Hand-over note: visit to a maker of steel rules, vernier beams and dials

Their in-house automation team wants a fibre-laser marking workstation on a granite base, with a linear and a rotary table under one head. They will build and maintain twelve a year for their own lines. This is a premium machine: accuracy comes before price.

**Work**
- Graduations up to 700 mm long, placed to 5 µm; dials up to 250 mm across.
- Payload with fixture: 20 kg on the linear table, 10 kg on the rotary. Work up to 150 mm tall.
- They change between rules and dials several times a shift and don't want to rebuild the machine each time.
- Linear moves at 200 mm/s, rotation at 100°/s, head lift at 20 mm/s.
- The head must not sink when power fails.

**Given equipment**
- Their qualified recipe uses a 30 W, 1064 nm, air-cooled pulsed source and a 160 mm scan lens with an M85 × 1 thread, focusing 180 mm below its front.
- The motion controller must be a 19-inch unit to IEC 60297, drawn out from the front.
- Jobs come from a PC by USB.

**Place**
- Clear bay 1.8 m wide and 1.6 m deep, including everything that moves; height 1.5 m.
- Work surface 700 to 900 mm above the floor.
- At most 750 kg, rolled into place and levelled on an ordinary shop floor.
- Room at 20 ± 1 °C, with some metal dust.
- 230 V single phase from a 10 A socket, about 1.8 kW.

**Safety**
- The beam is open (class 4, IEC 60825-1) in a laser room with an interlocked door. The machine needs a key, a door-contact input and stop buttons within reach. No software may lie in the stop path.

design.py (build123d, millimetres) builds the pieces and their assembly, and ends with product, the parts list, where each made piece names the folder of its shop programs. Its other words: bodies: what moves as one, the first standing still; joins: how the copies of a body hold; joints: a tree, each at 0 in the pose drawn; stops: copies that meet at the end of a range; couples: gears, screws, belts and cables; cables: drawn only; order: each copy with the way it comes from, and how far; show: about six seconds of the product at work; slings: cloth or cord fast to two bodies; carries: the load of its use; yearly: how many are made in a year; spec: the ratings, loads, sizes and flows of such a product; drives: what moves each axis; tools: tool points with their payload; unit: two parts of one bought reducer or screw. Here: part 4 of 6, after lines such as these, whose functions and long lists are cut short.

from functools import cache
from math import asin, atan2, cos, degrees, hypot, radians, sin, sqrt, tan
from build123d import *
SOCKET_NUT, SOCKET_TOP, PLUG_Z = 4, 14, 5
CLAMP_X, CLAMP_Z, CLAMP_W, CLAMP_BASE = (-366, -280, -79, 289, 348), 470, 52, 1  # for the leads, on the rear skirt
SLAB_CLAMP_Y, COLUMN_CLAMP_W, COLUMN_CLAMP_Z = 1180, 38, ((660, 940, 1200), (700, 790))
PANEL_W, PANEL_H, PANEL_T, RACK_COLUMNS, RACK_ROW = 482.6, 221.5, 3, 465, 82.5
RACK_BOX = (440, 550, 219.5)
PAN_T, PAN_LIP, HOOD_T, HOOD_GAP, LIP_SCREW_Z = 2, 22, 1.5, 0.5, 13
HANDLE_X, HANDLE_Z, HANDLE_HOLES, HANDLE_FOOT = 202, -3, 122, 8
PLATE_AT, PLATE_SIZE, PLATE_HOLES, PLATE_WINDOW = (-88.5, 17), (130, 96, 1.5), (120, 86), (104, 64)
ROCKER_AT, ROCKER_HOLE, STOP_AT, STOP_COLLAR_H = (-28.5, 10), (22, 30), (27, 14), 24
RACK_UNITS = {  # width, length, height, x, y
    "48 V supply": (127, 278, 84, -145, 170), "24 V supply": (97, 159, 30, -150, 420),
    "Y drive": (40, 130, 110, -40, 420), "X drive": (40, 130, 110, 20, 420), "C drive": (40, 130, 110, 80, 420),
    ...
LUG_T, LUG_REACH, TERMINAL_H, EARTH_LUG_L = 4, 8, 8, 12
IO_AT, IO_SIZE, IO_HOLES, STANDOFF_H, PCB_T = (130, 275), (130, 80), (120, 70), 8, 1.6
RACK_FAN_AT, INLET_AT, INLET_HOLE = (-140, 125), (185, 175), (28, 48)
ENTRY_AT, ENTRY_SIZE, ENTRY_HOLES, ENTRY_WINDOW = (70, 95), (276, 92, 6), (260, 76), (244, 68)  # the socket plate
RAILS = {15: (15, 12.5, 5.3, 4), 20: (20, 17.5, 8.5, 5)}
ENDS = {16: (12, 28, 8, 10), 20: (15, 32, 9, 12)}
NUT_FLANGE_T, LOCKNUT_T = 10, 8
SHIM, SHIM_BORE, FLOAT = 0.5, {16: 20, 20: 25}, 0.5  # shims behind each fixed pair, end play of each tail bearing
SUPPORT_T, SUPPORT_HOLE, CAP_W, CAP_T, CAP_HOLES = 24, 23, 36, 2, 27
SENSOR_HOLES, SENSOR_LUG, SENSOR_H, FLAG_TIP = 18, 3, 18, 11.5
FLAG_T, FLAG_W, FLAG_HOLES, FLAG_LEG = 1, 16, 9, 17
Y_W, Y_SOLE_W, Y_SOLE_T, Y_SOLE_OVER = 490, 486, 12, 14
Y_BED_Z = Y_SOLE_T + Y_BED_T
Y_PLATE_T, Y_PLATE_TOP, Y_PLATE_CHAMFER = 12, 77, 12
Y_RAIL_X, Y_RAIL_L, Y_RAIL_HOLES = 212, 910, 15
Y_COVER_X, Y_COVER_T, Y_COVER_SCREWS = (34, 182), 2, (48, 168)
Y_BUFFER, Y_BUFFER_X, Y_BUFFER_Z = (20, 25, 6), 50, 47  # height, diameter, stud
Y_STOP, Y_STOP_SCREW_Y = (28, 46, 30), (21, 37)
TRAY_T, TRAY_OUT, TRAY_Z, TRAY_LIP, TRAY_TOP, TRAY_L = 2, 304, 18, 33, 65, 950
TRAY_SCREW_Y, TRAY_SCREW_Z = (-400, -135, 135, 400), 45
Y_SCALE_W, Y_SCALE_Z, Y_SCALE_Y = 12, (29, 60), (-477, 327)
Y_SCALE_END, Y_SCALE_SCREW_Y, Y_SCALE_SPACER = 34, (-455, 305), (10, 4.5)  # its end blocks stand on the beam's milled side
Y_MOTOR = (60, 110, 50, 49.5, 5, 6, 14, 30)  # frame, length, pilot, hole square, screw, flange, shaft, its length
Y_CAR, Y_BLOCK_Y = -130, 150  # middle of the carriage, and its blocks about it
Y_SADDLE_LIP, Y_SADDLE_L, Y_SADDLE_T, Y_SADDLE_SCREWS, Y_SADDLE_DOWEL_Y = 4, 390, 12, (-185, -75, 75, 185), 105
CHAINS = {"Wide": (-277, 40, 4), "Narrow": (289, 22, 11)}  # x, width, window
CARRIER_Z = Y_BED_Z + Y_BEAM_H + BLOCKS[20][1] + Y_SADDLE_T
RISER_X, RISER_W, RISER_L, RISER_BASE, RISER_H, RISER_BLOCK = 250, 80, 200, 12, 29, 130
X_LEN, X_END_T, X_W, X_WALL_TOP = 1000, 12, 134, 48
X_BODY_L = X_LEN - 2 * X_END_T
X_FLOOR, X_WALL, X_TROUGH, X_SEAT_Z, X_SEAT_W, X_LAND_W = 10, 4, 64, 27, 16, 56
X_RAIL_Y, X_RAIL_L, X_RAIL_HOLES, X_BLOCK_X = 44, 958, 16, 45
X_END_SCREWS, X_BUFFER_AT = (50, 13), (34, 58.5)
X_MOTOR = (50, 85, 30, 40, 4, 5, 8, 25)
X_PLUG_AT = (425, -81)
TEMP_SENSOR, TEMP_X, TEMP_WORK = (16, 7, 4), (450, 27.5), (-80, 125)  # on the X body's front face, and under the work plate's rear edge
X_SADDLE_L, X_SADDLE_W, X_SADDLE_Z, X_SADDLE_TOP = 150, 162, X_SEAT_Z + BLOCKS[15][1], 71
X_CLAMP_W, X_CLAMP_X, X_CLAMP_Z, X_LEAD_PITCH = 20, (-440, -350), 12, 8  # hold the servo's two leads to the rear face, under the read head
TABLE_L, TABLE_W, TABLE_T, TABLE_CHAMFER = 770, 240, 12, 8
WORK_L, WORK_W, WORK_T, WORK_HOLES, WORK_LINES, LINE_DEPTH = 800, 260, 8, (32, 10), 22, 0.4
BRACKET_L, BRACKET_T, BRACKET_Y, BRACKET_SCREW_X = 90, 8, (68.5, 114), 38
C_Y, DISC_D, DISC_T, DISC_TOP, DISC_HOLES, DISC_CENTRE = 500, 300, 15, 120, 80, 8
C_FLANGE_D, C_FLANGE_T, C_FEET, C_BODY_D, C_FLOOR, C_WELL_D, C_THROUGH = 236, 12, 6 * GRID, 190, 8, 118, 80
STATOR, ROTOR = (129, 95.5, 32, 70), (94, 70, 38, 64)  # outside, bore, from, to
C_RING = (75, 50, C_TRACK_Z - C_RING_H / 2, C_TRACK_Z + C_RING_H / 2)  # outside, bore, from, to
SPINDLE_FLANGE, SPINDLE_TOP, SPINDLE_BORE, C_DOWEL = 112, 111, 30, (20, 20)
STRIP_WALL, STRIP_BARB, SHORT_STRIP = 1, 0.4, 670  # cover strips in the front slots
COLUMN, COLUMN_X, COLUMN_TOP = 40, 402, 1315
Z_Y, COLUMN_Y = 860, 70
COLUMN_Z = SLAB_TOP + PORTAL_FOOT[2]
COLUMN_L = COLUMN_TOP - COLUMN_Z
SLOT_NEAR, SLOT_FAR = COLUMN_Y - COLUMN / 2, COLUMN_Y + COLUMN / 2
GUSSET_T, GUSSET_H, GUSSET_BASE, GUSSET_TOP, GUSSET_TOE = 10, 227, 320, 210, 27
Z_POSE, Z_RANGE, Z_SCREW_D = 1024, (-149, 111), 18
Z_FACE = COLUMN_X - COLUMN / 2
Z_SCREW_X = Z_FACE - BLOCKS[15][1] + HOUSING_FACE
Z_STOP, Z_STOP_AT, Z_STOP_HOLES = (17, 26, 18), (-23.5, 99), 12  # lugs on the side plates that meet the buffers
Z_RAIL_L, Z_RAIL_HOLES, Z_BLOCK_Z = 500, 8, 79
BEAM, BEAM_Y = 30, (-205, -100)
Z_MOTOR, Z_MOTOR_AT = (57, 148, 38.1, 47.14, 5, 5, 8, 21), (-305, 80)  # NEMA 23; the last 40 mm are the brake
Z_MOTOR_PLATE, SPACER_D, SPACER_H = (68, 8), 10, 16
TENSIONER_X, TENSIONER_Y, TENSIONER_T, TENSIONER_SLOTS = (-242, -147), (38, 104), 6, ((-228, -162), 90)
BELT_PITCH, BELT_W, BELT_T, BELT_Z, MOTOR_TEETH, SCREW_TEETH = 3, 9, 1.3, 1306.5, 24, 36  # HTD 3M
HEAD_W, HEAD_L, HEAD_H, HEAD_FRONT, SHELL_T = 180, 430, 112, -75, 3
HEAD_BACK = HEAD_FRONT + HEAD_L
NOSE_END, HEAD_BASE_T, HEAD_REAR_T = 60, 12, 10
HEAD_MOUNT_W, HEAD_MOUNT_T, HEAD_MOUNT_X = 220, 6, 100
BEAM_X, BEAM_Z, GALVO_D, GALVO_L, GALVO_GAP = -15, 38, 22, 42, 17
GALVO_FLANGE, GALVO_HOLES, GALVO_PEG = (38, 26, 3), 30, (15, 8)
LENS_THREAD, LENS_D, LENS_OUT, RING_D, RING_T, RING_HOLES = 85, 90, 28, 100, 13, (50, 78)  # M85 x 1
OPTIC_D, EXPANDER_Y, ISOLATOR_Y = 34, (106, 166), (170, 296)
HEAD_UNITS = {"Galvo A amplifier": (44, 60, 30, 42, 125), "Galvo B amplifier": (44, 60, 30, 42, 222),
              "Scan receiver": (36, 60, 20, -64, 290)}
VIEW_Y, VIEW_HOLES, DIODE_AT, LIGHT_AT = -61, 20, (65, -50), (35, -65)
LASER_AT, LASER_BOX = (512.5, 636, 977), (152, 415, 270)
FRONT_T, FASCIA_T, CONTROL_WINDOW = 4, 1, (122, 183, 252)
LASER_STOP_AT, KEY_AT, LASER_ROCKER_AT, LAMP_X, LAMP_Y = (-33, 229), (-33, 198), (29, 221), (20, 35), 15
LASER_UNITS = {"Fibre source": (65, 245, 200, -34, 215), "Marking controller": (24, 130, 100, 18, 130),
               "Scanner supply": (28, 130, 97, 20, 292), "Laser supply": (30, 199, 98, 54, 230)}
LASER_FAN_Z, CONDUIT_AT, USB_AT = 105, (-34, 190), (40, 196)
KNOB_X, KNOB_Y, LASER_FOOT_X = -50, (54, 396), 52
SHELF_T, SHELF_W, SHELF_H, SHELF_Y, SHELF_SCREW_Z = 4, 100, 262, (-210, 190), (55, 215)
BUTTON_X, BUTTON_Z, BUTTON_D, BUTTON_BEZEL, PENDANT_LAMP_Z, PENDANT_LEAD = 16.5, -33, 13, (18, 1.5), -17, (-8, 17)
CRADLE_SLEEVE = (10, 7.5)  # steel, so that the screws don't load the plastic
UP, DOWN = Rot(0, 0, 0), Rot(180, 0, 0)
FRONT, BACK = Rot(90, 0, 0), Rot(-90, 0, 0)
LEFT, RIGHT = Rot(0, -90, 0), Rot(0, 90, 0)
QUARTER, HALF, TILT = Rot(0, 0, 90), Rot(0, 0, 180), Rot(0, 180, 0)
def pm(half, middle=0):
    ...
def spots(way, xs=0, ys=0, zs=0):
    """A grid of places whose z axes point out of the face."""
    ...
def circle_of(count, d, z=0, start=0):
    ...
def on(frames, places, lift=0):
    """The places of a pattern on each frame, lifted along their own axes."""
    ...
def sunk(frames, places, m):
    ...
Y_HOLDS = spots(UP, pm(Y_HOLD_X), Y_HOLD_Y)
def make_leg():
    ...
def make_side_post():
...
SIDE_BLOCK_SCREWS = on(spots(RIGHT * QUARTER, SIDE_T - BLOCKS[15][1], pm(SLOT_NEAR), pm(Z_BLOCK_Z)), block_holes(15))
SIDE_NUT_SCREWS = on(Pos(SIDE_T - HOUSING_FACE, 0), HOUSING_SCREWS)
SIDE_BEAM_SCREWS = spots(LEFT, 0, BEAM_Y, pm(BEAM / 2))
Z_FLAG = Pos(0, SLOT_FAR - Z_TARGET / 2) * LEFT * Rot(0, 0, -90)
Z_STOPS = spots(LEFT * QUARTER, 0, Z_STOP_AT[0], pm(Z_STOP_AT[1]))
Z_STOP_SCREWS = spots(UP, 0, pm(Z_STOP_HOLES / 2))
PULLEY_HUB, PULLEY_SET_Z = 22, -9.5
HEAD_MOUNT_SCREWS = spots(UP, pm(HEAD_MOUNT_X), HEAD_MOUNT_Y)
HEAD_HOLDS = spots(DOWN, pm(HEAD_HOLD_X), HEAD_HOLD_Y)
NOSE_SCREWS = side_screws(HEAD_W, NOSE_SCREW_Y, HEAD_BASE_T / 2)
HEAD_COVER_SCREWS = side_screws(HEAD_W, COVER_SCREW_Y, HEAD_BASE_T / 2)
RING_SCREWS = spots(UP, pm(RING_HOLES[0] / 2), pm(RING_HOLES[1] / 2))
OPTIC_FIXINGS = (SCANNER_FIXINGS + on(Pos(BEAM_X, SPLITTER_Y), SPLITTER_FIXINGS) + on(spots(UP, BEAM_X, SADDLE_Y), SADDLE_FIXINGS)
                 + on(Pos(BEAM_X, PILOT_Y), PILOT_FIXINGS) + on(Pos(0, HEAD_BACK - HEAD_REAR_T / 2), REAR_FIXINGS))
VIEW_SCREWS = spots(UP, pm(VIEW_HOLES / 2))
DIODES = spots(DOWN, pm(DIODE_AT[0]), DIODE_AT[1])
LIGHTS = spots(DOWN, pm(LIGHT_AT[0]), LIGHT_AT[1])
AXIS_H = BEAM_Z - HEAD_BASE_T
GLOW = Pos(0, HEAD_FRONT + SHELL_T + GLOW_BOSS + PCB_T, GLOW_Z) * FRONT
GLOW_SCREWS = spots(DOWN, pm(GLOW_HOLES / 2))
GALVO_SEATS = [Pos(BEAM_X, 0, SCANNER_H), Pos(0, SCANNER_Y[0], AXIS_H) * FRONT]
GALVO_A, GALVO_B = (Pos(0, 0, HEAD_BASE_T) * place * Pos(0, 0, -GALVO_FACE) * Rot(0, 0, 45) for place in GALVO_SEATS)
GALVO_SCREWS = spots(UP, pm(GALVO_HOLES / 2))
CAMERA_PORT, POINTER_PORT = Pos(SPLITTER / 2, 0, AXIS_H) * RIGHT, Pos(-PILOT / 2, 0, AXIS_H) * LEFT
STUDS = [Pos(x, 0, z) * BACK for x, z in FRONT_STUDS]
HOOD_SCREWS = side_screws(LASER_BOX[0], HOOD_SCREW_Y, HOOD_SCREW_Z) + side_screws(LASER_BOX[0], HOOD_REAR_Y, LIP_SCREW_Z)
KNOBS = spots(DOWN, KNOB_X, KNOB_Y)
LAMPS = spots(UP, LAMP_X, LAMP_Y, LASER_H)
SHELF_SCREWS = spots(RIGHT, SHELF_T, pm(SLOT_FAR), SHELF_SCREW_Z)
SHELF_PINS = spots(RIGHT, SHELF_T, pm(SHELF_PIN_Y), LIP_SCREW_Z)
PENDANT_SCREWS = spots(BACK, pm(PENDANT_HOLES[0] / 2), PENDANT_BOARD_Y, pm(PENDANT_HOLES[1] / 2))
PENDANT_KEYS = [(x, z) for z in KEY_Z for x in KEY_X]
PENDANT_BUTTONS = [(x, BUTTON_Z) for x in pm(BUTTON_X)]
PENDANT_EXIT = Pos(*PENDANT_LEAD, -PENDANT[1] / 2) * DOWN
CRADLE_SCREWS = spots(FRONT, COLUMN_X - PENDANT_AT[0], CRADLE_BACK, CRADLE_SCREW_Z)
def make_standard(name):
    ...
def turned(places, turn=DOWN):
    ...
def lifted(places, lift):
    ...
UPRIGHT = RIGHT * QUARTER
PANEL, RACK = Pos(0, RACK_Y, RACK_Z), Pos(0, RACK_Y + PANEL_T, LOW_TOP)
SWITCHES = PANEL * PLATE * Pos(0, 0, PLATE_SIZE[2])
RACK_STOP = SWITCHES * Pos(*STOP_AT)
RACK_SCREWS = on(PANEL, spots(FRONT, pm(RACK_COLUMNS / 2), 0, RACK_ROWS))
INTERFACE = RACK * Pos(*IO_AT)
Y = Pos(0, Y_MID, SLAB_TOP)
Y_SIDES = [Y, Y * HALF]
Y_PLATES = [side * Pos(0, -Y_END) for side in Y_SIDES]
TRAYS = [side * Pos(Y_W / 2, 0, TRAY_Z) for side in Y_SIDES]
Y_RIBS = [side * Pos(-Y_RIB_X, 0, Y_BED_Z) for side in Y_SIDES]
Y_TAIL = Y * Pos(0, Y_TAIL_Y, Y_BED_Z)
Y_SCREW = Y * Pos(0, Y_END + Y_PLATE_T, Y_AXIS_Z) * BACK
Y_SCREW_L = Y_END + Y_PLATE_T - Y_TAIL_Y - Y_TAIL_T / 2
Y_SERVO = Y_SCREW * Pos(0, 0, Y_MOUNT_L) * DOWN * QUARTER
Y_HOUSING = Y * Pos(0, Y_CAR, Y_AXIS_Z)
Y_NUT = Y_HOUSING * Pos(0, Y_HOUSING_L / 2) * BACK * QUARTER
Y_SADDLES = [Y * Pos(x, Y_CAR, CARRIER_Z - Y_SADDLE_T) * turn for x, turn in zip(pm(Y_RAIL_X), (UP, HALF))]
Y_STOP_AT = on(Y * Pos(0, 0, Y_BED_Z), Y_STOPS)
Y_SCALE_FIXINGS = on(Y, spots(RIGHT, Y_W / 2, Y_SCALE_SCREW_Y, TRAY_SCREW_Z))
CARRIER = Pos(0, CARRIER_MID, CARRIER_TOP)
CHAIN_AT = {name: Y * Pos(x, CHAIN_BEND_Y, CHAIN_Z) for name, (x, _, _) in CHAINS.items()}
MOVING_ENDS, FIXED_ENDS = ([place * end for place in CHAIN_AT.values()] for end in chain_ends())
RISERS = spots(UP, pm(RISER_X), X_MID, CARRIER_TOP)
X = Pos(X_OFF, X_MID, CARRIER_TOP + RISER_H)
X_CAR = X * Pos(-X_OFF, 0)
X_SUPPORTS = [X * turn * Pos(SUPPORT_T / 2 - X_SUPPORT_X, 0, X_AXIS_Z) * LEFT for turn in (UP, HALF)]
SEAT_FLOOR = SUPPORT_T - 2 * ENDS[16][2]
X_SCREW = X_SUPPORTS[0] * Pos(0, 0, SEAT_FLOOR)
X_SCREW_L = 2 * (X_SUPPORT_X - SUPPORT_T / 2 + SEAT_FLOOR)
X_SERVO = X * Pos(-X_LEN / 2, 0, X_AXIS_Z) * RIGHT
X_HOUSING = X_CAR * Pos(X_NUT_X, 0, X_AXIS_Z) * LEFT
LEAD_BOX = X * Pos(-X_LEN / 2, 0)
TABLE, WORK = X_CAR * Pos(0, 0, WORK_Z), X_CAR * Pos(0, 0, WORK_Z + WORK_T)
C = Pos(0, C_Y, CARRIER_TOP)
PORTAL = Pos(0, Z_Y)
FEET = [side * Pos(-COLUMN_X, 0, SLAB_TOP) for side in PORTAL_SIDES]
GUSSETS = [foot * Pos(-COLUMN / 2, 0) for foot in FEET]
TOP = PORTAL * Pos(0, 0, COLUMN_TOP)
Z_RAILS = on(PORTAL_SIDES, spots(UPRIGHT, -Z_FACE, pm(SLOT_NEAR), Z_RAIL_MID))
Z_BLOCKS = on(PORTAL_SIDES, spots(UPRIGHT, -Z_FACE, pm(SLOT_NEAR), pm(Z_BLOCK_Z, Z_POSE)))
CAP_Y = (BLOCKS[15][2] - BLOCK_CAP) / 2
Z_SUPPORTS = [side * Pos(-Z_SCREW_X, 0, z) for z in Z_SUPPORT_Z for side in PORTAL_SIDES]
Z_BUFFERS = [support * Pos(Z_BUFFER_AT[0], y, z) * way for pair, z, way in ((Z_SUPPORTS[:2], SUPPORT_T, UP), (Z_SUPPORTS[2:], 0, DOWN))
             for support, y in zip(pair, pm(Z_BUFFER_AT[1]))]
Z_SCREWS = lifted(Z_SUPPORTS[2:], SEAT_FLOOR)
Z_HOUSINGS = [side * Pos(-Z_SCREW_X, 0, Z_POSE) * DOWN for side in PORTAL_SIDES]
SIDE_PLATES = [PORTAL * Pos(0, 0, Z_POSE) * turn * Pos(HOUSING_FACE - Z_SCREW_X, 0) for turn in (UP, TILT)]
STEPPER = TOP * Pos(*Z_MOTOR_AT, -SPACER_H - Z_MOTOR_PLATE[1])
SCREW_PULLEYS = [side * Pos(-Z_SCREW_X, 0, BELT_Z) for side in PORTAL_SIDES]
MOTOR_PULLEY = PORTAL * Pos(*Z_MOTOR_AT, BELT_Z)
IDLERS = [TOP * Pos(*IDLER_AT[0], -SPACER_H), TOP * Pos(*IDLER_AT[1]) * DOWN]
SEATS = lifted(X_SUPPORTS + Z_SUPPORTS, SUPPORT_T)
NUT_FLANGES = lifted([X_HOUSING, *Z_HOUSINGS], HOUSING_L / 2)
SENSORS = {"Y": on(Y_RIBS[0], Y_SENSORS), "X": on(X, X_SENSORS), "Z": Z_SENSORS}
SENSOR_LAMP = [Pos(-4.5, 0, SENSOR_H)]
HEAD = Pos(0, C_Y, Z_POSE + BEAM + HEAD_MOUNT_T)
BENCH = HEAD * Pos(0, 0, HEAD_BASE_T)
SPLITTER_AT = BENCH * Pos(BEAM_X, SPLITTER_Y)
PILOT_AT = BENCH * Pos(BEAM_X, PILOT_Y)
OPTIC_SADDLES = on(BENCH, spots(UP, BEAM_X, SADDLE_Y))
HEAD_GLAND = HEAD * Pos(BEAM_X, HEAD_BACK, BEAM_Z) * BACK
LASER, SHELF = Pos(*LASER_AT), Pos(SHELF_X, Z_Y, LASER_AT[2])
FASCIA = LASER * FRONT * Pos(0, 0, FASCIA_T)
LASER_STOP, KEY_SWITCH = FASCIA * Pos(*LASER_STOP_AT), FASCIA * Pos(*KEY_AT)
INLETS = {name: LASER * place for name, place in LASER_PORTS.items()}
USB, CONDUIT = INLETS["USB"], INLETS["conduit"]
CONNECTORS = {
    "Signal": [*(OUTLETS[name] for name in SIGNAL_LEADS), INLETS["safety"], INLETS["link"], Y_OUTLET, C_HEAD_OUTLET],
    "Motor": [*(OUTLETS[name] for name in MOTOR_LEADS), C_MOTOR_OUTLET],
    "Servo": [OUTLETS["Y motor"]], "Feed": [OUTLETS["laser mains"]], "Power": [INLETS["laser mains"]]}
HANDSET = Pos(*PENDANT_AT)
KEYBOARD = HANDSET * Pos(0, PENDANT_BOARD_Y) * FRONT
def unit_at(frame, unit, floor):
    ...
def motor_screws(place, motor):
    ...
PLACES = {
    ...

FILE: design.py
    "Rack lid screw": on(RACK, LID_SCREWS, HOOD_T),
    "Rack nut": turned(on(RACK, LID_SCREWS + on(ENTRY, ENTRY_FIXINGS), -PAN_T)),
    "Draw stop": on(RACK, DRAW_STOPS, HOOD_T),
    "Draw stop nut": turned(on(RACK, DRAW_STOPS, -PAN_T)),
    "Rack washer": RACK_SCREWS,
    "Rack screw": lifted(RACK_SCREWS, 1.6),
    "Handle": on(PANEL, HANDLES),
    "Handle screw": on(PANEL, HANDLE_SCREWS, HANDLE_FOOT),
    "Handle nut": turned(on(PANEL, HANDLE_SCREWS, -PANEL_T - PAN_T)),
    "Panel screw": on(PANEL, PANEL_SCREWS),
    "Panel nut": turned(on(PANEL, PANEL_FIXINGS, -PANEL_T - PAN_T)),
    "Switch plate": [PANEL * PLATE],
    "Switch plate screw": on(SWITCHES, PLATE_SCREWS),
    "Mains switch": [SWITCHES * Pos(*ROCKER_AT)],
    "Stop collar": [RACK_STOP],
    "Stop button": lifted([RACK_STOP], STOP_COLLAR_H),
    "Stop contacts": lifted([RACK_STOP], -PLATE_SIZE[2]),
    "48 V supply": unit_at(RACK, RACK_UNITS["48 V supply"], PAN_T),
    "24 V supply": unit_at(RACK, RACK_UNITS["24 V supply"], PAN_T),
    "Servo drive": [place for axis in "YXC" for place in unit_at(RACK, RACK_UNITS[f"{axis} drive"], PAN_T)],
    "Stepper drive": unit_at(RACK, RACK_UNITS["Z drive"], PAN_T),
    "Motion controller": unit_at(RACK, RACK_UNITS["Motion controller"], PAN_T),
    "Safety relay": unit_at(RACK, RACK_UNITS["Safety relay"], PAN_T),
    "Contactor": [place for which in ("First", "Second") for place in unit_at(RACK, RACK_UNITS[f"{which} contactor"], PAN_T)],
    "Mains terminals": unit_at(RACK, RACK_UNITS["Mains terminals"], PAN_T),
    "Fuse block": unit_at(RACK, RACK_UNITS["Fuse block"], PAN_T),
    "Brake chopper": unit_at(RACK, RACK_UNITS["Brake chopper"], PAN_T),
    "Earth block": unit_at(RACK, RACK_UNITS["Earth block"], PAN_T),
    "Rack unit stud": on(RACK, unit_holes(RACK_UNITS)),
    "Rack unit nut": on(RACK, unit_holes(RACK_UNITS, PAN_T + LUG_T)),
    "Interface board": lifted([INTERFACE], STANDOFF_H),
    "Standoff": on(INTERFACE, IO_SCREWS),
    "Board screw": on(INTERFACE, IO_SCREWS, STANDOFF_H + PCB_T),
    "Rack fan": [RACK * Pos(RACK_FAN_AT[0], RACK_BOX[1] - PAN_T, RACK_FAN_AT[1]) * BACK],
    "Rack fan screw": on(RACK, fan_screws(RACK_FAN_AT[0], RACK_BOX[1], RACK_FAN_AT[1])),
    "Mains inlet": [RACK * Pos(INLET_AT[0], RACK_BOX[1], INLET_AT[1]) * BACK],
    "Socket plate": [RACK * ENTRY],
    "Entry screw": on(RACK * ENTRY, ENTRY_FIXINGS, ENTRY_SIZE[2]),
    "Signal socket": CONNECTORS["Signal"],
    "Signal plug": lifted(CONNECTORS["Signal"], PLUG_Z),
    "Motor socket": CONNECTORS["Motor"],
    "Motor plug": lifted(CONNECTORS["Motor"], PLUG_Z),
    "Servo socket": CONNECTORS["Servo"],
    "Servo plug": lifted(CONNECTORS["Servo"], PLUG_Z),
    "Feed socket": CONNECTORS["Feed"],
    "Feed plug": lifted(CONNECTORS["Feed"], PLUG_Z),
    "Power socket": CONNECTORS["Power"],
    "Power plug": lifted(CONNECTORS["Power"], PLUG_Z),
    # Y stage
    "Y sole": [Y],
    "Y bed": lifted([Y], Y_SOLE_T),
    "Y bed screw": sunk(Y * Pos(0, 0, Y_BED_Z), Y_HOLDS, 8),
    "Y beam": on(Y_SIDES, [Pos(Y_BEAM_X, 0, Y_BED_Z)]),
    "Y rib": Y_RIBS,
    "Y rail": on(Y, Y_RAILS),
    "Y rail screw": on(on(Y, Y_RAILS), rail_holes(20, Y_RAIL_HOLES), -RAILS[20][2]),
    "Y front plate": Y_PLATES[:1],
    "Y rear plate": Y_PLATES[1:],
    "Y plate screw": sunk(Y_PLATES[0], Y_PLATE_LOW, 6) + sunk(Y_PLATES[1], Y_REAR_LOW, 6),
    "Y beam screw": on(Y_PLATES, Y_PLATE_HIGH),
    "Y stop": Y_STOP_AT,
    "Y stop screw": sunk(lifted(Y_STOP_AT, Y_STOP[2]), Y_STOP_SCREWS, 6),
    "Y buffer": on(Y_STOP_AT, [Y_STOP_BUFFER]),
    "Y cover": on(Y, spots(UP, pm(sum(Y_COVER_X) / 2), 0, Y_PLATE_TOP)),
    "Y cover screw": on(Y_PLATES, Y_PLATE_COVERS, Y_COVER_T),
    "Tray": TRAYS,
    "Tray screw": on(TRAYS, spots(RIGHT, TRAY_T, TRAY_SCREW_Y, TRAY_SCREW_Z - TRAY_Z)),
    "Y scale": [Y * Pos(Y_HEAD_X, 0)],
    "Scale spacer": Y_SCALE_FIXINGS,
    "Y scale screw": lifted(Y_SCALE_FIXINGS, Y_SCALE_SPACER[1] + Y_SCALE_W),
    "Y tail block": [Y_TAIL],
    "Y tail screw": sunk(Y_TAIL * Pos(0, 0, Y_PLATE_TOP - Y_BED_Z), Y_TAIL_SCREWS, 5),
    "Y tail bearing": lifted([Y_SCREW], -Y_SCREW_L - ENDS[20][2]),
    "Y fixed bearing": [Y_SCREW],
    "Y shims": lifted([Y_SCREW], 2 * ENDS[20][2]),
    "Y motor mount": [Y_SCREW],
    "Y mount screw": sunk(Y_PLATES[1], Y_MOUNT_SCREWS, 6),
    "Y mount dowel": on(Y_SCREW, Y_MOUNT_DOWELS, -8),
    "Y motor": [Y_SERVO],
    "Y motor screw": motor_screws(Y_SERVO, Y_MOTOR),
    "Y sensor": SENSORS["Y"],
    "Y sensor lamp": on(SENSORS["Y"], SENSOR_LAMP),
    "Y sensor screw": on(SENSORS["Y"], SENSOR_SCREWS, SENSOR_LUG),
    "Wide chain": [CHAIN_AT["Wide"]],
    "Narrow chain": [CHAIN_AT["Narrow"]],
    "Fixed end screw": on(FIXED_ENDS, CHAIN_SCREWS, TRAY_T),
    "Fixed end nut": turned(on(FIXED_ENDS, CHAIN_SCREWS, -2)),
    "Y ball screw": [Y_SCREW],
    "Y tail race": lifted([Y_SCREW], -Y_SCREW_L - ENDS[20][2]),
    "Y fixed race": [Y_SCREW],
    "Y locknut": lifted([Y_SCREW], 2 * ENDS[20][2]),
    "Y coupling": lifted([Y_SCREW], 29),
    "Y motor shaft": [Y_SERVO],
    "Y guide block": on(on(Y, Y_RAILS), spots(UP, 0, pm(Y_BLOCK_Y, Y_CAR))),
    "Y saddle": Y_SADDLES,
    "Saddle dowel": on(Y_SADDLES[0], Y_SADDLE_DOWELS, Y_SADDLE_T - 8),
    "Y block screw": sunk(Y_SADDLES, Y_SADDLE_BLOCKS, 5),
    "Y nut housing": [Y_HOUSING],
    "Y ball nut": [Y_NUT],
    "Y nut screw": on(Y_NUT, nut_holes(20, NUT_FLANGE_T)),
    "Y flag": [Y_HOUSING * Y_FLAG],
    "Y flag screw": on(Y_HOUSING * Y_FLAG, FLAG_SCREWS, FLAG_T),
    "Carrier": [CARRIER],
    "Carrier screw": sunk(CARRIER, CARRIER_SCREWS, 6),
    "Y read head": [Y * Pos(Y_HEAD_X, Y_CAR, CARRIER_Z)],
    "Y head screw": sunk(CARRIER, CARRIER_HEAD_SCREWS, 4),
    "Moving end screw": sunk(CARRIER, CARRIER_CHAIN_SCREWS, 3),
    "Moving end nut": turned(on(MOVING_ENDS, CHAIN_SCREWS, -2)),
    "Chain pad": MOVING_ENDS,
    # X module
    "Riser": RISERS,
    "Riser screw": sunk(RISERS, RISER_FOOT_SCREWS, 6),
    "Riser dowel": lifted(RISERS, RISER_H - 8),
    "Riser foot dowel": on(RISERS, RISER_DOWELS, -8),
    "X body": [X],
    "X body screw": sunk(on(X, X_RISERS), RISER_SCREWS, 5),
    "X rail": on(X, X_RAILS),
    "X rail screw": on(on(X, X_RAILS), rail_holes(15, X_RAIL_HOLES), -RAILS[15][2]),
    "X support": X_SUPPORTS,
    "X support screw": sunk(X, X_SUPPORT_SCREWS, 5),
    "X tail bearing": lifted([X_SCREW], -X_SCREW_L - ENDS[16][2]),
    "X fixed bearing": [X_SCREW],
    "X shims": lifted([X_SCREW], -SHIM),
    "Distance ring": lifted(SEATS[1:2], -DISTANCE_RING[1]),
    "Bearing cap": SEATS,
    "X cap screw": on(SEATS[:2], CAP_SCREWS, CAP_T),
    "X motor end": [X * Pos(-X_END_X, 0)],
    "X idle end": [X * Pos(X_END_X, 0)],
    "X end screw": sunk(X, side_screws(X_LEN, pm(X_END_SCREWS[0]), X_END_SCREWS[1]), 5),
    "X buffer": turned(on(X, side_screws(X_BODY_L, *X_BUFFER_AT))),
    "X motor": [X_SERVO],
    "X motor screw": motor_screws(X_SERVO, X_MOTOR),
    "X sensor": SENSORS["X"],
    "X sensor lamp": on(SENSORS["X"], SENSOR_LAMP),
    "X sensor screw": on(SENSORS["X"], SENSOR_SCREWS, SENSOR_LUG),
    "X cover": [X],
    "X cover screw": on(X, X_COVER_SCREWS),
    "Sensor cover": [X],
    "Sensor cover screw": on(X, X_FRONT_SCREWS),
    "Blanking plug": [X * Pos(*X_PLUG_AT) * DOWN],
    "Lead box": [LEAD_BOX],
    "Lead box screw": sunk(LEAD_BOX, BOX_FIXINGS, 4),
    "Sensor socket": [LEAD_BOX * DSUB],
    "Plug post": on(LEAD_BOX * DSUB, DSUB_SCREWS, 1),
    "Sensor plug": lifted([LEAD_BOX * DSUB], 1),
    "Plug screw": on(LEAD_BOX * DSUB, DSUB_SCREWS, 10),
    "Read bracket": [X_CAR],
    "Bracket screw": sunk(X_CAR * Pos(0, 0, X_SADDLE_TOP), BRACKET_SCREWS, 4),
    "X read head": [X_CAR * X_HEAD],
    "X head screw": sunk(X_CAR * X_HEAD * Pos(0, 0, BRACKET_T), READ_THREADS, 3),
    "X tray": [X],
    "X tray screw": on(X, X_TRAY_FIXINGS, TRAY_T),
    "X chain": [X_CAR * X_CHAIN_AT],
    "X fixed end screw": on(X_CAR, X_FIXED_SCREWS, TRAY_T),
    "X fixed end nut": turned(on(X_CAR, X_FIXED_SCREWS, -2)),
    "X moving end screw": sunk(X_CAR, lifted(X_MOVING_SCREWS, BRACKET_T), 3),
    "X moving end nut": turned(on(X_CAR, X_MOVING_SCREWS, -2)),
    "X ball screw": [X_SCREW],
    "X tail race": lifted([X_SCREW], -X_SCREW_L - ENDS[16][2]),
    "X fixed race": [X_SCREW],
    "X locknut": lifted([X_SCREW], 2 * ENDS[16][2]),
    "X coupling": lifted([X_SCREW], 25.5),
    "X motor shaft": [X_SERVO],
    "X guide block": on(X_CAR, spots(QUARTER, pm(X_BLOCK_X), pm(X_RAIL_Y), X_SEAT_Z)),
    "X saddle": [X_CAR],
    "X block screw": sunk(X_CAR, X_SADDLE_BLOCKS, 4),
    "Nut housing": [X_HOUSING, *Z_HOUSINGS],
    "X housing screw": sunk(X_CAR, X_SADDLE_NUT, 4),
    "X ball nut": NUT_FLANGES[:1],
    "X nut screw": on(NUT_FLANGES[0], nut_holes(16, NUT_FLANGE_T)),
    "X flag": [X_CAR],
    "X flag screw": on(X_CAR, X_FLAG_SCREWS, FLAG_T),
    "Table": [TABLE],
    "Table dowel": on(TABLE, TABLE_DOWELS, -TABLE_T - 8),
    "Table screw": sunk(TABLE, TABLE_SCREWS, 6),
    "Work plate": [WORK],
    "Work plate screw": sunk(WORK, WORK_SCREWS, 4),
    "Tape scale": [X * Pos(0, X_W / 2, TAPE_Z) * BACK],
    "Temperature sensor": [X * Pos(TEMP_X[0], -X_W / 2, TEMP_X[1]) * FRONT, WORK * Pos(*TEMP_WORK, -WORK_T) * DOWN],
    "X lead clamp": on(X, spots(BACK * QUARTER, X_CLAMP_X, X_W / 2, X_CLAMP_Z)),
    # Rotary table
    "Rotary housing": [C],
    "Rotary foot screw": sunk(C, C_FOOT_SCREWS, 6),
    "Rotary dowel": on(C, C_FOOT_DOWELS, -8),
    "Stator": lifted([C], STATOR[2]),
    "Roller bearing": lifted([C], ROLLER_TOP),
    "Roller screw": sunk(C, lifted(ROLLER_OUT, ROLLER_TOP), 5),
    "C read head": on(C, C_HEADS),
    "C head screw": sunk(lifted(on(C, C_HEADS), C_FLOOR), READ_THREADS, 3),
    "Spindle": [C],
    "Roller race": lifted([C], ROLLER_TOP),
    "Spindle screw": sunk(C, lifted(ROLLER_IN, SPINDLE_TOP), 5),
    "Rotor": lifted([C], ROTOR[2]),
    "Encoder ring": [C],
    "Encoder ring screw": sunk(C * Pos(0, 0, C_RING[2]), C_RING_SCREWS, 3),
    "Disc": [C],
    "Disc dowel": [C * Pos(*C_DOWEL, SPINDLE_TOP - 8)],
    "Disc screw": sunk(C, circle_of(4, DISC_HOLES, DISC_TOP), 5),
    # Portal
    "Portal foot": FEET,

    "Portal foot screw": sunk(FEET, FOOT_HOLDS, 10),
    "Column": on(PORTAL, spots(UP, pm(COLUMN_X), pm(COLUMN_Y), COLUMN_Z + COLUMN_L / 2)),
    "Column screw": sunk(FEET, spots(DOWN, 0, CORE_Y), 8),
    "Column strip": [PORTAL * Pos(-COLUMN_X, -COLUMN_Y - COLUMN, COLUMN_Z + COLUMN_L / 2) * FRONT],
    "Short strip": [PORTAL * Pos(COLUMN_X, -COLUMN_Y - COLUMN, COLUMN_Z + SHORT_STRIP / 2) * FRONT],
    "Gusset": GUSSETS,
    "Gusset screw": sunk(GUSSETS, GUSSET_COLUMN_SCREWS + GUSSET_FOOT_SCREWS, 6),
    "Gusset nut": turned(on(GUSSETS, GUSSET_COLUMN_SCREWS, -GUSSET_T), QUARTER),
    "Top plate": [TOP],
    "Top plate screw": sunk(TOP, TOP_SCREWS, 8),
    "Z rail": Z_RAILS,
    "Z rail strip": Z_RAILS,
    "Z rail screw": on(Z_RAILS, rail_holes(15, Z_RAIL_HOLES), -RAILS[15][2]),
    "Z support": Z_SUPPORTS,
    "Z support screw": sunk(Z_SUPPORTS, Z_SUPPORT_SCREWS, 6),
    "Z support nut": on(Z_SUPPORTS, spots(UPRIGHT, Z_SCREW_X - Z_FACE, pm(SLOT_NEAR), SUPPORT_T / 2)),
    "Z buffer": Z_BUFFERS,
    "Z tail bearing": lifted(Z_SUPPORTS[:2], SEAT_FLOOR),
    "Z fixed bearing": Z_SCREWS,
    "Z shims": lifted(Z_SCREWS, -SHIM),
    "Z cap screw": on(SEATS[2:], CAP_SCREWS, CAP_T),
    "Z motor": [STEPPER],
    "Stepper plate": [STEPPER],
    "Spacer": on(TOP, STEPPER_SCREWS + TENSIONER_SCREWS),
    "Z motor screw": motor_screws(STEPPER, Z_MOTOR),
    "Tensioner": IDLERS[:1],
    "Tensioner screw": on(TOP, TENSIONER_SCREWS, SPACER_H + TENSIONER_T),
    "Idler stud": IDLERS,
    "Belt": lifted([PORTAL], BELT_Z),
    "Z sensor": SENSORS["Z"],
    "Z sensor screw": on(SENSORS["Z"], SENSOR_SCREWS, SENSOR_LUG),
    "Z sensor nut": SENSORS["Z"],
    "Z lead screw": Z_SCREWS,
    "Z tail race": lifted(Z_SUPPORTS[:2], SEAT_FLOOR),
    "Z fixed race": Z_SCREWS,
    "Z locknut": lifted(Z_SCREWS, 2 * ENDS[16][2]),
    "Screw pulley": SCREW_PULLEYS,
    "Pulley set screw": on(SCREW_PULLEYS, spots(FRONT, 0, 0.5 - ENDS[16][3] / 2, PULLEY_SET_Z), 6),
    "Idler": IDLERS,
    "Z motor shaft": [STEPPER],
    "Motor pulley": [MOTOR_PULLEY],
    "Motor set screw": on(MOTOR_PULLEY, spots(FRONT, 0, 0.5 - Z_MOTOR[6] / 2, PULLEY_SET_Z), 6),
    "Z guide block": Z_BLOCKS,
    "Z lower cap": turned(Z_BLOCKS, Pos(0, -CAP_Y)),
    "Z upper cap": turned(Z_BLOCKS, Pos(0, CAP_Y)),
    "Side plate": SIDE_PLATES,
    "Z stop": on(SIDE_PLATES, Z_STOPS),
    "Z stop screw": sunk(on(SIDE_PLATES, Z_STOPS, Z_STOP[2]), Z_STOP_SCREWS, 3),
    "Z block screw": sunk(SIDE_PLATES, SIDE_BLOCK_SCREWS, 4),
    "Z housing screw": sunk(SIDE_PLATES, SIDE_NUT_SCREWS, 4),
    "Z lead nut": NUT_FLANGES[1:],
    "Z nut screw": on(NUT_FLANGES[1:], nut_holes(16, NUT_FLANGE_T)),
    "Z flag": [SIDE_PLATES[0] * Z_FLAG],
    "Z flag screw": on(SIDE_PLATES[0] * Z_FLAG, FLAG_SCREWS, FLAG_T),
    "Crossbeam": on(PORTAL, spots(UPRIGHT, 0, BEAM_Y, Z_POSE)),
    "Beam strip": on(PORTAL, spots(FRONT * QUARTER, 0, BEAM_Y[0] - BEAM / 2, pm(BEAM / 2, Z_POSE))),
    "Crossbeam screw": on(SIDE_PLATES, SIDE_BEAM_SCREWS),
    # Marking head
    "Head mount": [HEAD],
    "Head mount screw": on(HEAD, HEAD_MOUNT_SCREWS),
    "Head mount nut": turned(on(HEAD, HEAD_MOUNT_SCREWS, -HEAD_MOUNT_T), QUARTER),
    "Head base": [HEAD],
    "Head base screw": on(HEAD, HEAD_HOLDS, HEAD_MOUNT_T),
    "Lens ring": [HEAD],
    "Lens ring screw": sunk(BENCH, RING_SCREWS, 3),
    "Lens barrel": lifted([HEAD], -RING_T),
    "Lens glass": lifted([HEAD], -RING_T),
    "Scanner block": [BENCH],
    "Optics screw": sunk(HEAD, OPTIC_FIXINGS, 4),
    "Galvo": on(BENCH, GALVO_SEATS),
    "Galvo screw": on(on(BENCH, GALVO_SEATS), GALVO_SCREWS, GALVO_FLANGE[2]),
    "Beam splitter": [SPLITTER_AT],
    "Coaxial camera": [SPLITTER_AT * CAMERA_PORT],
    "Pilot combiner": [PILOT_AT],
    "Pointer": [PILOT_AT * POINTER_PORT],
    "Optic saddle": OPTIC_SADDLES,
    "Saddle set screw": lifted(OPTIC_SADDLES, AXIS_H + OPTIC_D / 2 + 8 - 0.02),
    "Beam expander": [HEAD * Pos(BEAM_X, EXPANDER_Y[0], BEAM_Z) * BACK],
    "Isolator": [HEAD * Pos(BEAM_X, ISOLATOR_Y[0], BEAM_Z) * BACK],
    "Galvo amplifier": [place for axis in "AB" for place in unit_at(BENCH, HEAD_UNITS[f"Galvo {axis} amplifier"], 0)],
    "Scan receiver": unit_at(BENCH, HEAD_UNITS["Scan receiver"], 0),
    "Head unit screw": on(BENCH, unit_holes(HEAD_UNITS, LUG_T)),
    "Head rear": [BENCH * Pos(0, HEAD_BACK - HEAD_REAR_T / 2)],
    "Head gland": [HEAD_GLAND],
    "Head gland nut": lifted([HEAD_GLAND], -HEAD_REAR_T),
    "Head cover": [HEAD],
    "Head cover screw": on(HEAD, HEAD_COVER_SCREWS),
    "Nose": [HEAD],
    "Nose screw": on(HEAD, NOSE_SCREWS),
    "Light wedge": [HEAD * Pos(0, HEAD_FRONT + 1.5) * FRONT],
    "Glow board": [HEAD * GLOW],
    "Glow board screw": on(HEAD * GLOW, GLOW_SCREWS),
    "View camera": [HEAD * Pos(0, VIEW_Y)],
    "View camera screw": sunk(BENCH * Pos(0, VIEW_Y), VIEW_SCREWS, 3),
    "Focus diode": [HEAD * place * turn for place, turn in zip(DIODES, (UP, HALF))],
    "Work light": on(HEAD, LIGHTS),
    "Mirror A": [HEAD * GALVO_A],
    "Mirror B": [HEAD * GALVO_B],
    # Laser unit and pendant
    "Shelf": [SHELF],
    "Shelf screw": on(SHELF, SHELF_SCREWS),
    "Shelf nut": turned(on(SHELF, SHELF_SCREWS, -SHELF_T), QUARTER),
    "Shelf pin": on(SHELF, SHELF_PINS),
    "Knob": on(LASER, KNOBS, SHELF_T),
    "Knob nut": turned(on(LASER, KNOBS, -PAN_T)),
    "Laser foot": on(LASER, spots(UP, LASER_FOOT_X, KNOB_Y)),
    "Laser chassis": [LASER],
    "Laser hood": [LASER],
    "Laser side": [LASER],
    "Hood screw": on(LASER, HOOD_SCREWS, HOOD_T),
    "Hood nut": turned(on(LASER, HOOD_SCREWS, -PAN_T)),
    "Laser front": [FASCIA],
    "Fascia": [LASER * FRONT],
    "Front stud": on(LASER, STUDS, -FASCIA_T - FRONT_T),
    "Front nut": on(LASER, STUDS, PAN_T),
    "Laser stop collar": [LASER_STOP],
    "Laser stop button": lifted([LASER_STOP], 6),
    "Key barrel": [KEY_SWITCH],
    "Keys": lifted([KEY_SWITCH], 5),
    "Laser contacts": lifted([LASER_STOP, KEY_SWITCH], -FASCIA_T),
    "Laser switch": [FASCIA * Pos(*LASER_ROCKER_AT)],
    "Laser lamp": on(LASER, LAMPS),
    "Fibre source": unit_at(LASER, LASER_UNITS["Fibre source"], PAN_T),
    "Marking controller": unit_at(LASER, LASER_UNITS["Marking controller"], PAN_T),
    "Scanner supply": unit_at(LASER, LASER_UNITS["Scanner supply"], PAN_T),
    "Laser supply": unit_at(LASER, LASER_UNITS["Laser supply"], PAN_T),
    "Laser unit stud": on(LASER, unit_holes(LASER_UNITS)),
    "Laser unit nut": on(LASER, unit_holes(LASER_UNITS, PAN_T + LUG_T)),
    "Laser fan": [LASER * Pos(0, LASER_BOX[1] - PAN_T, LASER_FAN_Z) * BACK],
    "Laser fan screw": on(LASER, fan_screws(0, LASER_BOX[1], LASER_FAN_Z)),
    "Conduit gland": [CONDUIT],
    "Conduit nut": lifted([CONDUIT], -PAN_T),
    "USB socket": [USB],
    "USB nut": lifted([USB], -PAN_T),
    "Interlock socket": [INLETS["door"]],
    "Interlock plug": lifted([INLETS["door"]], PLUG_Z),
    "Signal socket nut": lifted([INLETS[name] for name in ("safety", "link", "door")], -PAN_T),
    "Power socket nut": lifted([INLETS["laser mains"]], -PAN_T),
    "Cradle": [HANDSET],
    "Cradle sleeve": on(HANDSET, CRADLE_SCREWS),
    "Cradle washer": on(HANDSET, CRADLE_SCREWS, CRADLE_SLEEVE[1]),
    "Cradle screw": on(HANDSET, CRADLE_SCREWS, CRADLE_SLEEVE[1] + 1.6),
    "Cradle nut": on(HANDSET, CRADLE_SCREWS),
    "Pendant case": [HANDSET],
    "Pendant lid": [HANDSET],
    "Pendant screw": on(HANDSET, PENDANT_SCREWS, PCB_T + 3),
    "Pendant board": lifted([KEYBOARD], -PCB_T),
    "Jog key": [KEYBOARD * Pos(*at) for at in PENDANT_KEYS],
    "Start button": [KEYBOARD * Pos(*PENDANT_BUTTONS[1])],
    "Halt button": [KEYBOARD * Pos(*PENDANT_BUTTONS[0])],
    "Pendant lamp": [KEYBOARD * Pos(0, PENDANT_LAMP_Z)],
    "Grommet": [HANDSET * PENDANT_EXIT],
}

STANDARD = {
    "Caster bolt": "ISO4017 M8x16", "Tip stop": "ISO4017 M20x100", "Jack nut": "ISO4035 M20", "Ball": "BALL 16", "Rim screw": "ISO7380 M8x16",
    "Earth stud": "STUD M4x12", "Earth nut": "ISO10511 M4", "Bond screw": "ISO4762 M4x8", "Rack lid screw": "ISO7380 M4x6", "Rack nut": "CLINCH M4",
    "Rack washer": "ISO7089 M6", "Rack screw": "ISO4762 M6x10", "Handle screw": "ISO4762 M5x16", "Handle nut": "CLINCH M5",
    "Panel screw": "ISO7380 M3x8", "Panel nut": "CLINCH M3", "Switch plate screw": "ISO7045 M3x8", "Rack unit stud": "STUD M4x12",
    "Rack unit nut": "ISO10511 M4", "Standoff": "STANDOFF M3x8", "Board screw": "ISO7045 M3x6", "Rack fan screw": "ISO7380 M4x8",
    "Entry screw": "ISO4762 M4x12", "Y bed screw": "ISO4762 M8x40", "Y rail screw": "ISO4762 M5x45", "Y plate screw": "ISO4762 M6x16",
    "Y beam screw": "ISO7380 M8x25", "Y cover screw": "ISO7380 M3x8", "Tray screw": "ISO7380 M4x10", "Y scale screw": "ISO4762 M4x25",
    "Y tail screw": "ISO4762 M5x50", "Y mount screw": "ISO4762 M6x16", "Y motor screw": "ISO4762 M5x16", "Y sensor screw": "ISO4762 M3x8",
    "Fixed end screw": "ISO7380 M3x8", "Y block screw": "ISO4762 M5x12", "Y nut screw": "ISO4762 M6x20",
    "Y flag screw": "ISO7380 M3x6", "Carrier screw": "ISO4762 M6x16", "Y head screw": "ISO4762 M4x14", "Moving end screw": "ISO4762 M3x25",
    "Riser screw": "ISO4762 M6x16", "Riser dowel": "ISO2338 6x16", "X body screw": "ISO4762 M5x12",
    "X rail screw": "ISO4762 M4x16", "X support screw": "ISO4762 M5x12", "X cap screw": "ISO4762 M3x8", "X end screw": "ISO4762 M5x16",
    "X motor screw": "ISO4762 M4x12", "X sensor screw": "ISO4762 M3x8", "X cover screw": "ISO7380 M3x6", "Sensor cover screw": "ISO7380 M3x6",
    "Lead box screw": "ISO4762 M4x25", "Plug screw": "ISO7045 M3x8", "Bracket screw": "ISO4762 M4x25", "X head screw": "ISO4762 M3x10",
    "X block screw": "ISO4762 M4x14", "X housing screw": "ISO4762 M4x10", "X nut screw": "ISO4762 M5x20", "X flag screw": "ISO7380 M3x6",
    "Table dowel": "ISO2338 6x16", "Table screw": "ISO4762 M6x16", "Work plate screw": "ISO4762 M4x10", "Rotary foot screw": "ISO4762 M6x16",
    "Roller screw": "ISO4762 M5x25", "C head screw": "ISO4762 M3x10", "Spindle screw": "ISO4762 M5x16", "Disc dowel": "ISO2338 6x16",
    "Disc screw": "ISO4762 M5x10", "Portal foot screw": "ISO4762 M10x30", "Column screw": "ISO4762 M8x30", "Gusset screw": "ISO4762 M6x12",
    "Top plate screw": "ISO4762 M8x25", "Z rail screw": "ISO4762 M4x16", "Z support screw": "ISO4762 M6x16", "Z cap screw": "ISO4762 M3x8",
    "Z motor screw": "ISO4762 M5x35", "Tensioner screw": "ISO4762 M5x30", "Z sensor screw": "ISO4762 M3x12", "Pulley set screw": "ISO4026 M4x6",
    "Motor set screw": "ISO4026 M4x6", "Z block screw": "ISO4762 M4x12", "Z housing screw": "ISO4762 M4x12", "Z nut screw": "ISO4762 M5x20",
    "Z flag screw": "ISO7380 M3x6", "Crossbeam screw": "ISO7380 M8x25", "Head mount screw": "ISO4762 M6x12", "Head base screw": "ISO10642 M4x12",
    "Lens ring screw": "ISO4762 M3x16", "Optics screw": "ISO4762 M4x16", "Saddle set screw": "ISO4026 M4x8",
    "Head unit screw": "ISO7380 M4x10", "Head cover screw": "ISO10642 M3x8", "Nose screw": "ISO10642 M3x8", "Glow board screw": "TAPPING 2.2x6.5",
    "View camera screw": "ISO4762 M3x16", "Shelf screw": "ISO7380 M6x14", "Knob nut": "CLINCH M6", "Laser foot": "FOOT 16x6",
    "Hood screw": "ISO7380 M3x6", "Hood nut": "CLINCH M3", "Front stud": "STUD M3x10", "Front nut": "ISO4032 M3", "Laser unit stud": "STUD M4x12",
    "Laser unit nut": "ISO10511 M4", "Laser fan screw": "ISO7380 M4x8", "Cradle washer": "ISO7089 M6", "Cradle screw": "ISO4762 M6x20",
    "Pendant screw": "TAPPING 2.2x9.5", "Draw stop": "ISO4762 M6x10", "Draw stop nut": "CLINCH M6", "Y stop screw": "ISO4762 M6x35",
    "Y mount dowel": "ISO2338 6x16", "Saddle dowel": "ISO2338 6x16", "Riser foot dowel": "ISO2338 6x16", "X tray screw": "ISO7380 M4x8",
    "X fixed end screw": "ISO7380 M3x8", "X moving end screw": "ISO4762 M3x10", "Rotary dowel": "ISO2338 6x16",
    "Encoder ring screw": "ISO4762 M3x10", "Z stop screw": "ISO4762 M3x20", "Galvo screw": "ISO4762 M3x8", "Fixed end nut": "ISO4032 M3",
    "Moving end nut": "ISO4032 M3", "X fixed end nut": "ISO4032 M3", "X moving end nut": "ISO4032 M3",
}

if __name__ == "__main__":
    assembly = Compound(children=[
        *[place * make_leg() for place in PLACES["Leg"]],  # Leg
        *[place * make_side_post() for place in PLACES["Side post"]],  # Side post
        *[place * make_lower_side_rail() for place in PLACES["Lower side rail"]],  # Lower side rail
        *[place * make_lower_cross_rail() for place in PLACES["Lower cross rail"]],  # Lower cross rail
        *[place * make_top_side_rail() for place in PLACES["Top side rail"]],  # Top side rail
        *[place * make_top_cross_rail() for place in PLACES["Top cross rail"]],  # Top cross rail
        *[place * make_bearer() for place in PLACES["Bearer"]],  # Bearer
        *[place * make_runner() for place in PLACES["Runner"]],  # Runner
        *[place * make_lead_tray() for place in PLACES["Lead tray"]],  # Lead tray
        *[place * make_foot_plate() for place in PLACES["Foot plate"]],  # Foot plate
        *[place * make_jack_pad() for place in PLACES["Jack pad"]],  # Jack pad
        *[place * make_rim_post() for place in PLACES["Rim post"]],  # Rim post
        *[place * make_rack_post() for place in PLACES["Rack post"]],  # Rack post
        *[place * make_caster_body() for place in PLACES["Caster body"]],  # Caster body
        *[place * make_caster_pad() for place in PLACES["Caster pad"]],  # Caster pad
        *[place * make_caster_dial() for place in PLACES["Caster dial"]],  # Caster dial
        *[place * make_caster_wheel() for place in PLACES["Caster wheel"]],  # Caster wheel
        *[place * make_standard(STANDARD["Caster bolt"]) for place in PLACES["Caster bolt"]],  # Caster bolt
        *[place * make_jack_post() for place in PLACES["Jack post"]],  # Jack post
        *[place * make_standard(STANDARD["Tip stop"]) for place in PLACES["Tip stop"]],  # Tip stop
        *[place * make_standard(STANDARD["Jack nut"]) for place in PLACES["Jack nut"]],  # Jack nut
        *[place * make_standard(STANDARD["Ball"]) for place in PLACES["Ball"]],  # Ball
        *[place * make_vee_block() for place in PLACES["Vee block"]],  # Vee block
        *[place * make_slab() for place in PLACES["Slab"]],  # Slab
        *[place * make_insert(8) for place in PLACES["Stage insert"]],  # Stage insert
        *[place * make_insert(10) for place in PLACES["Portal insert"]],  # Portal insert
        *[place * make_rim() for place in PLACES["Rim"]],  # Rim
        *[place * make_standard(STANDARD["Rim screw"]) for place in PLACES["Rim screw"]],  # Rim screw
        *[place * make_cable_clamp(CLAMP_W) for place in PLACES["Cable clamp"]],  # Cable clamp
        *[place * make_cable_clamp(COLUMN_CLAMP_W) for place in PLACES["Column clamp"]],  # Column clamp
        *[place * make_standard(STANDARD["Earth stud"]) for place in PLACES["Earth stud"]],  # Earth stud
        *[place * make_earth_lug() for place in PLACES["Earth lug"]],  # Earth lug
        *[place * make_standard(STANDARD["Earth nut"]) for place in PLACES["Earth nut"]],  # Earth nut
        *[place * make_earth_lug() for place in PLACES["Bond lug"]],  # Bond lug
        *[place * make_standard(STANDARD["Bond screw"]) for place in PLACES["Bond screw"]],  # Bond screw
        *[place * make_rack_panel() for place in PLACES["Rack panel"]],  # Rack panel
        *[place * make_rack_chassis() for place in PLACES["Rack chassis"]],  # Rack chassis
        *[place * make_rack_lid() for place in PLACES["Rack lid"]],  # Rack lid
        *[place * make_standard(STANDARD["Rack lid screw"]) for place in PLACES["Rack lid screw"]],  # Rack lid screw
        *[place * make_standard(STANDARD["Rack nut"]) for place in PLACES["Rack nut"]],  # Rack nut
        *[place * make_standard(STANDARD["Draw stop"]) for place in PLACES["Draw stop"]],  # Draw stop
        *[place * make_standard(STANDARD["Draw stop nut"]) for place in PLACES["Draw stop nut"]],  # Draw stop nut
        *[place * make_standard(STANDARD["Rack washer"]) for place in PLACES["Rack washer"]],  # Rack washer
        *[place * make_standard(STANDARD["Rack screw"]) for place in PLACES["Rack screw"]],  # Rack screw
        *[place * make_handle() for place in PLACES["Handle"]],  # Handle
        *[place * make_standard(STANDARD["Handle screw"]) for place in PLACES["Handle screw"]],  # Handle screw
        *[place * make_standard(STANDARD["Handle nut"]) for place in PLACES["Handle nut"]],  # Handle nut
        *[place * make_standard(STANDARD["Panel screw"]) for place in PLACES["Panel screw"]],  # Panel screw
        *[place * make_standard(STANDARD["Panel nut"]) for place in PLACES["Panel nut"]],  # Panel nut
        *[place * make_switch_plate() for place in PLACES["Switch plate"]],  # Switch plate
        *[place * make_standard(STANDARD["Switch plate screw"]) for place in PLACES["Switch plate screw"]],  # Switch plate screw
        *[place * make_rocker(PLATE_SIZE[2]) for place in PLACES["Mains switch"]],  # Mains switch
        *[place * make_barrel(22, 30, STOP_COLLAR_H) for place in PLACES["Stop collar"]],  # Stop collar
        *[place * make_mushroom(40, 22) for place in PLACES["Stop button"]],  # Stop button
        *[place * make_contact_block(22) for place in PLACES["Stop contacts"]],  # Stop contacts
        *[place * make_unit(*RACK_UNITS["48 V supply"][:3]) for place in PLACES["48 V supply"]],  # 48 V supply
        *[place * make_unit(*RACK_UNITS["24 V supply"][:3]) for place in PLACES["24 V supply"]],  # 24 V supply
        *[place * make_unit(*RACK_UNITS["Y drive"][:3]) for place in PLACES["Servo drive"]],  # Servo drive
        *[place * make_unit(*RACK_UNITS["Z drive"][:3]) for place in PLACES["Stepper drive"]],  # Stepper drive
        *[place * make_unit(*RACK_UNITS["Motion controller"][:3]) for place in PLACES["Motion controller"]],  # Motion controller
        *[place * make_unit(*RACK_UNITS["Safety relay"][:3]) for place in PLACES["Safety relay"]],  # Safety relay
        *[place * make_unit(*RACK_UNITS["First contactor"][:3]) for place in PLACES["Contactor"]],  # Contactor
        *[place * make_unit(*RACK_UNITS["Mains terminals"][:3]) for place in PLACES["Mains terminals"]],  # Mains terminals
        *[place * make_unit(*RACK_UNITS["Fuse block"][:3]) for place in PLACES["Fuse block"]],  # Fuse block
        *[place * make_unit(*RACK_UNITS["Brake chopper"][:3]) for place in PLACES["Brake chopper"]],  # Brake chopper
        *[place * make_unit(*RACK_UNITS["Earth block"][:3]) for place in PLACES["Earth block"]],  # Earth block
        *[place * make_standard(STANDARD["Rack unit stud"]) for place in PLACES["Rack unit stud"]],  # Rack unit stud
        *[place * make_standard(STANDARD["Rack unit nut"]) for place in PLACES["Rack unit nut"]],  # Rack unit nut
        *[place * make_interface_board() for place in PLACES["Interface board"]],  # Interface board
        *[place * make_standard(STANDARD["Standoff"]) for place in PLACES["Standoff"]],  # Standoff
        *[place * make_standard(STANDARD["Board screw"]) for place in PLACES["Board screw"]],  # Board screw
        *[place * make_fan() for place in PLACES["Rack fan"]],  # Rack fan
        *[place * make_standard(STANDARD["Rack fan screw"]) for place in PLACES["Rack fan screw"]],  # Rack fan screw
        *[place * make_inlet() for place in PLACES["Mains inlet"]],  # Mains inlet
        *[place * make_socket_plate() for place in PLACES["Socket plate"]],  # Socket plate
        *[place * make_standard(STANDARD["Entry screw"]) for place in PLACES["Entry screw"]],  # Entry screw
        *[place * make_socket(12) for place in PLACES["Signal socket"]],  # Signal socket
        *[place * make_plug(12) for place in PLACES["Signal plug"]],  # Signal plug
        *[place * make_socket(12) for place in PLACES["Motor socket"]],  # Motor socket
        *[place * make_plug(12) for place in PLACES["Motor plug"]],  # Motor plug
        *[place * make_socket(23) for place in PLACES["Servo socket"]],  # Servo socket
        *[place * make_plug(23) for place in PLACES["Servo plug"]],  # Servo plug
        *[place * make_socket(23) for place in PLACES["Feed socket"]],  # Feed socket
        *[place * make_plug(23) for place in PLACES["Feed plug"]],  # Feed plug
        *[place * make_socket(23) for place in PLACES["Power socket"]],  # Power socket
        *[place * make_plug(23) for place in PLACES["Power plug"]],  # Power plug
        *[place * make_y_sole() for place in PLACES["Y sole"]],  # Y sole
        *[place * make_y_bed() for place in PLACES["Y bed"]],  # Y bed
        *[place * make_standard(STANDARD["Y bed screw"]) for place in PLACES["Y bed screw"]],  # Y bed screw
        *[place * make_y_beam() for place in PLACES["Y beam"]],  # Y beam
        *[place * make_y_rib() for place in PLACES["Y rib"]],  # Y rib
        *[place * make_rail(20, Y_RAIL_L, Y_RAIL_HOLES) for place in PLACES["Y rail"]],  # Y rail
        *[place * make_standard(STANDARD["Y rail screw"]) for place in PLACES["Y rail screw"]],  # Y rail screw
        *[place * make_y_front_plate() for place in PLACES["Y front plate"]],  # Y front plate
        *[place * make_y_rear_plate() for place in PLACES["Y rear plate"]],  # Y rear plate
        *[place * make_standard(STANDARD["Y plate screw"]) for place in PLACES["Y plate screw"]],  # Y plate screw
        *[place * make_standard(STANDARD["Y beam screw"]) for place in PLACES["Y beam screw"]],  # Y beam screw
        *[place * make_y_stop() for place in PLACES["Y stop"]],  # Y stop
        *[place * make_standard(STANDARD["Y stop screw"]) for place in PLACES["Y stop screw"]],  # Y stop screw
        *[place * make_buffer(*Y_BUFFER) for place in PLACES["Y buffer"]],  # Y buffer
        *[place * make_y_cover() for place in PLACES["Y cover"]],  # Y cover
        *[place * make_standard(STANDARD["Y cover screw"]) for place in PLACES["Y cover screw"]],  # Y cover screw
        *[place * make_tray() for place in PLACES["Tray"]],  # Tray
        *[place * make_standard(STANDARD["Tray screw"]) for place in PLACES["Tray screw"]],  # Tray screw
        *[place * make_y_scale() for place in PLACES["Y scale"]],  # Y scale
        *[place * make_sleeve(*Y_SCALE_SPACER, 4.3) for place in PLACES["Scale spacer"]],  # Scale spacer
        *[place * make_standard(STANDARD["Y scale screw"]) for place in PLACES["Y scale screw"]],  # Y scale screw
        *[place * make_y_tail_block() for place in PLACES["Y tail block"]],  # Y tail block
        *[place * make_standard(STANDARD["Y tail screw"]) for place in PLACES["Y tail screw"]],  # Y tail screw
        *[place * make_outer_ring(20, 1) for place in PLACES["Y tail bearing"]],  # Y tail bearing
        *[place * make_outer_ring(20, 2) for place in PLACES["Y fixed bearing"]],  # Y fixed bearing
        *[place * make_shims(20) for place in PLACES["Y shims"]],  # Y shims
        *[place * make_y_motor_mount() for place in PLACES["Y motor mount"]],  # Y motor mount
        *[place * make_standard(STANDARD["Y mount screw"]) for place in PLACES["Y mount screw"]],  # Y mount screw
        *[place * make_standard(STANDARD["Y mount dowel"]) for place in PLACES["Y mount dowel"]],  # Y mount dowel
        *[place * make_motor(Y_MOTOR, -85) for place in PLACES["Y motor"]],  # Y motor
        *[place * make_standard(STANDARD["Y motor screw"]) for place in PLACES["Y motor screw"]],  # Y motor screw
        *[place * make_sensor() for place in PLACES["Y sensor"]],  # Y sensor
        *[place * make_sensor_lamp() for place in PLACES["Y sensor lamp"]],  # Y sensor lamp
        *[place * make_standard(STANDARD["Y sensor screw"]) for place in PLACES["Y sensor screw"]],  # Y sensor screw
        *[place * make_chain(*CHAINS["Wide"][1:]) for place in PLACES["Wide chain"]],  # Wide chain
        *[place * make_chain(*CHAINS["Narrow"][1:]) for place in PLACES["Narrow chain"]],  # Narrow chain
        *[place * make_standard(STANDARD["Fixed end screw"]) for place in PLACES["Fixed end screw"]],  # Fixed end screw
        *[place * make_standard(STANDARD["Fixed end nut"]) for place in PLACES["Fixed end nut"]],  # Fixed end nut
        *[place * make_feed_screw(20, Y_SCREW_L, 45) for place in PLACES["Y ball screw"]],  # Y ball screw
        *[place * make_inner_ring(20, 1) for place in PLACES["Y tail race"]],  # Y tail race
        *[place * make_inner_ring(20, 2) for place in PLACES["Y fixed race"]],  # Y fixed race
        *[place * make_locknut(20) for place in PLACES["Y locknut"]],  # Y locknut
        *[place * make_coupling(32, 35, ENDS[20][3], Y_MOTOR[6]) for place in PLACES["Y coupling"]],  # Y coupling
        *[place * make_motor_shaft(Y_MOTOR) for place in PLACES["Y motor shaft"]],  # Y motor shaft
        *[place * make_guide_block(20) for place in PLACES["Y guide block"]],  # Y guide block
        *[place * make_y_saddle() for place in PLACES["Y saddle"]],  # Y saddle
        *[place * make_standard(STANDARD["Saddle dowel"]) for place in PLACES["Saddle dowel"]],  # Saddle dowel
        *[place * make_standard(STANDARD["Y block screw"]) for place in PLACES["Y block screw"]],  # Y block screw
        *[place * make_y_nut_housing() for place in PLACES["Y nut housing"]],  # Y nut housing

        *[place * make_feed_nut(20) for place in PLACES["Y ball nut"]],  # Y ball nut
        *[place * make_standard(STANDARD["Y nut screw"]) for place in PLACES["Y nut screw"]],  # Y nut screw
        *[place * make_y_flag() for place in PLACES["Y flag"]],  # Y flag
        *[place * make_standard(STANDARD["Y flag screw"]) for place in PLACES["Y flag screw"]],  # Y flag screw
        *[place * make_carrier() for place in PLACES["Carrier"]],  # Carrier
        *[place * make_standard(STANDARD["Carrier screw"]) for place in PLACES["Carrier screw"]],  # Carrier screw
        *[place * make_y_read_head() for place in PLACES["Y read head"]],  # Y read head
        *[place * make_standard(STANDARD["Y head screw"]) for place in PLACES["Y head screw"]],  # Y head screw
        *[place * make_standard(STANDARD["Moving end screw"]) for place in PLACES["Moving end screw"]],  # Moving end screw
        *[place * make_standard(STANDARD["Moving end nut"]) for place in PLACES["Moving end nut"]],  # Moving end nut
        *[place * make_chain_pad() for place in PLACES["Chain pad"]],  # Chain pad
        *[place * make_riser() for place in PLACES["Riser"]],  # Riser
        *[place * make_standard(STANDARD["Riser screw"]) for place in PLACES["Riser screw"]],  # Riser screw
        *[place * make_standard(STANDARD["Riser dowel"]) for place in PLACES["Riser dowel"]],  # Riser dowel
        *[place * make_standard(STANDARD["Riser foot dowel"]) for place in PLACES["Riser foot dowel"]],  # Riser foot dowel
        *[place * make_x_body() for place in PLACES["X body"]],  # X body
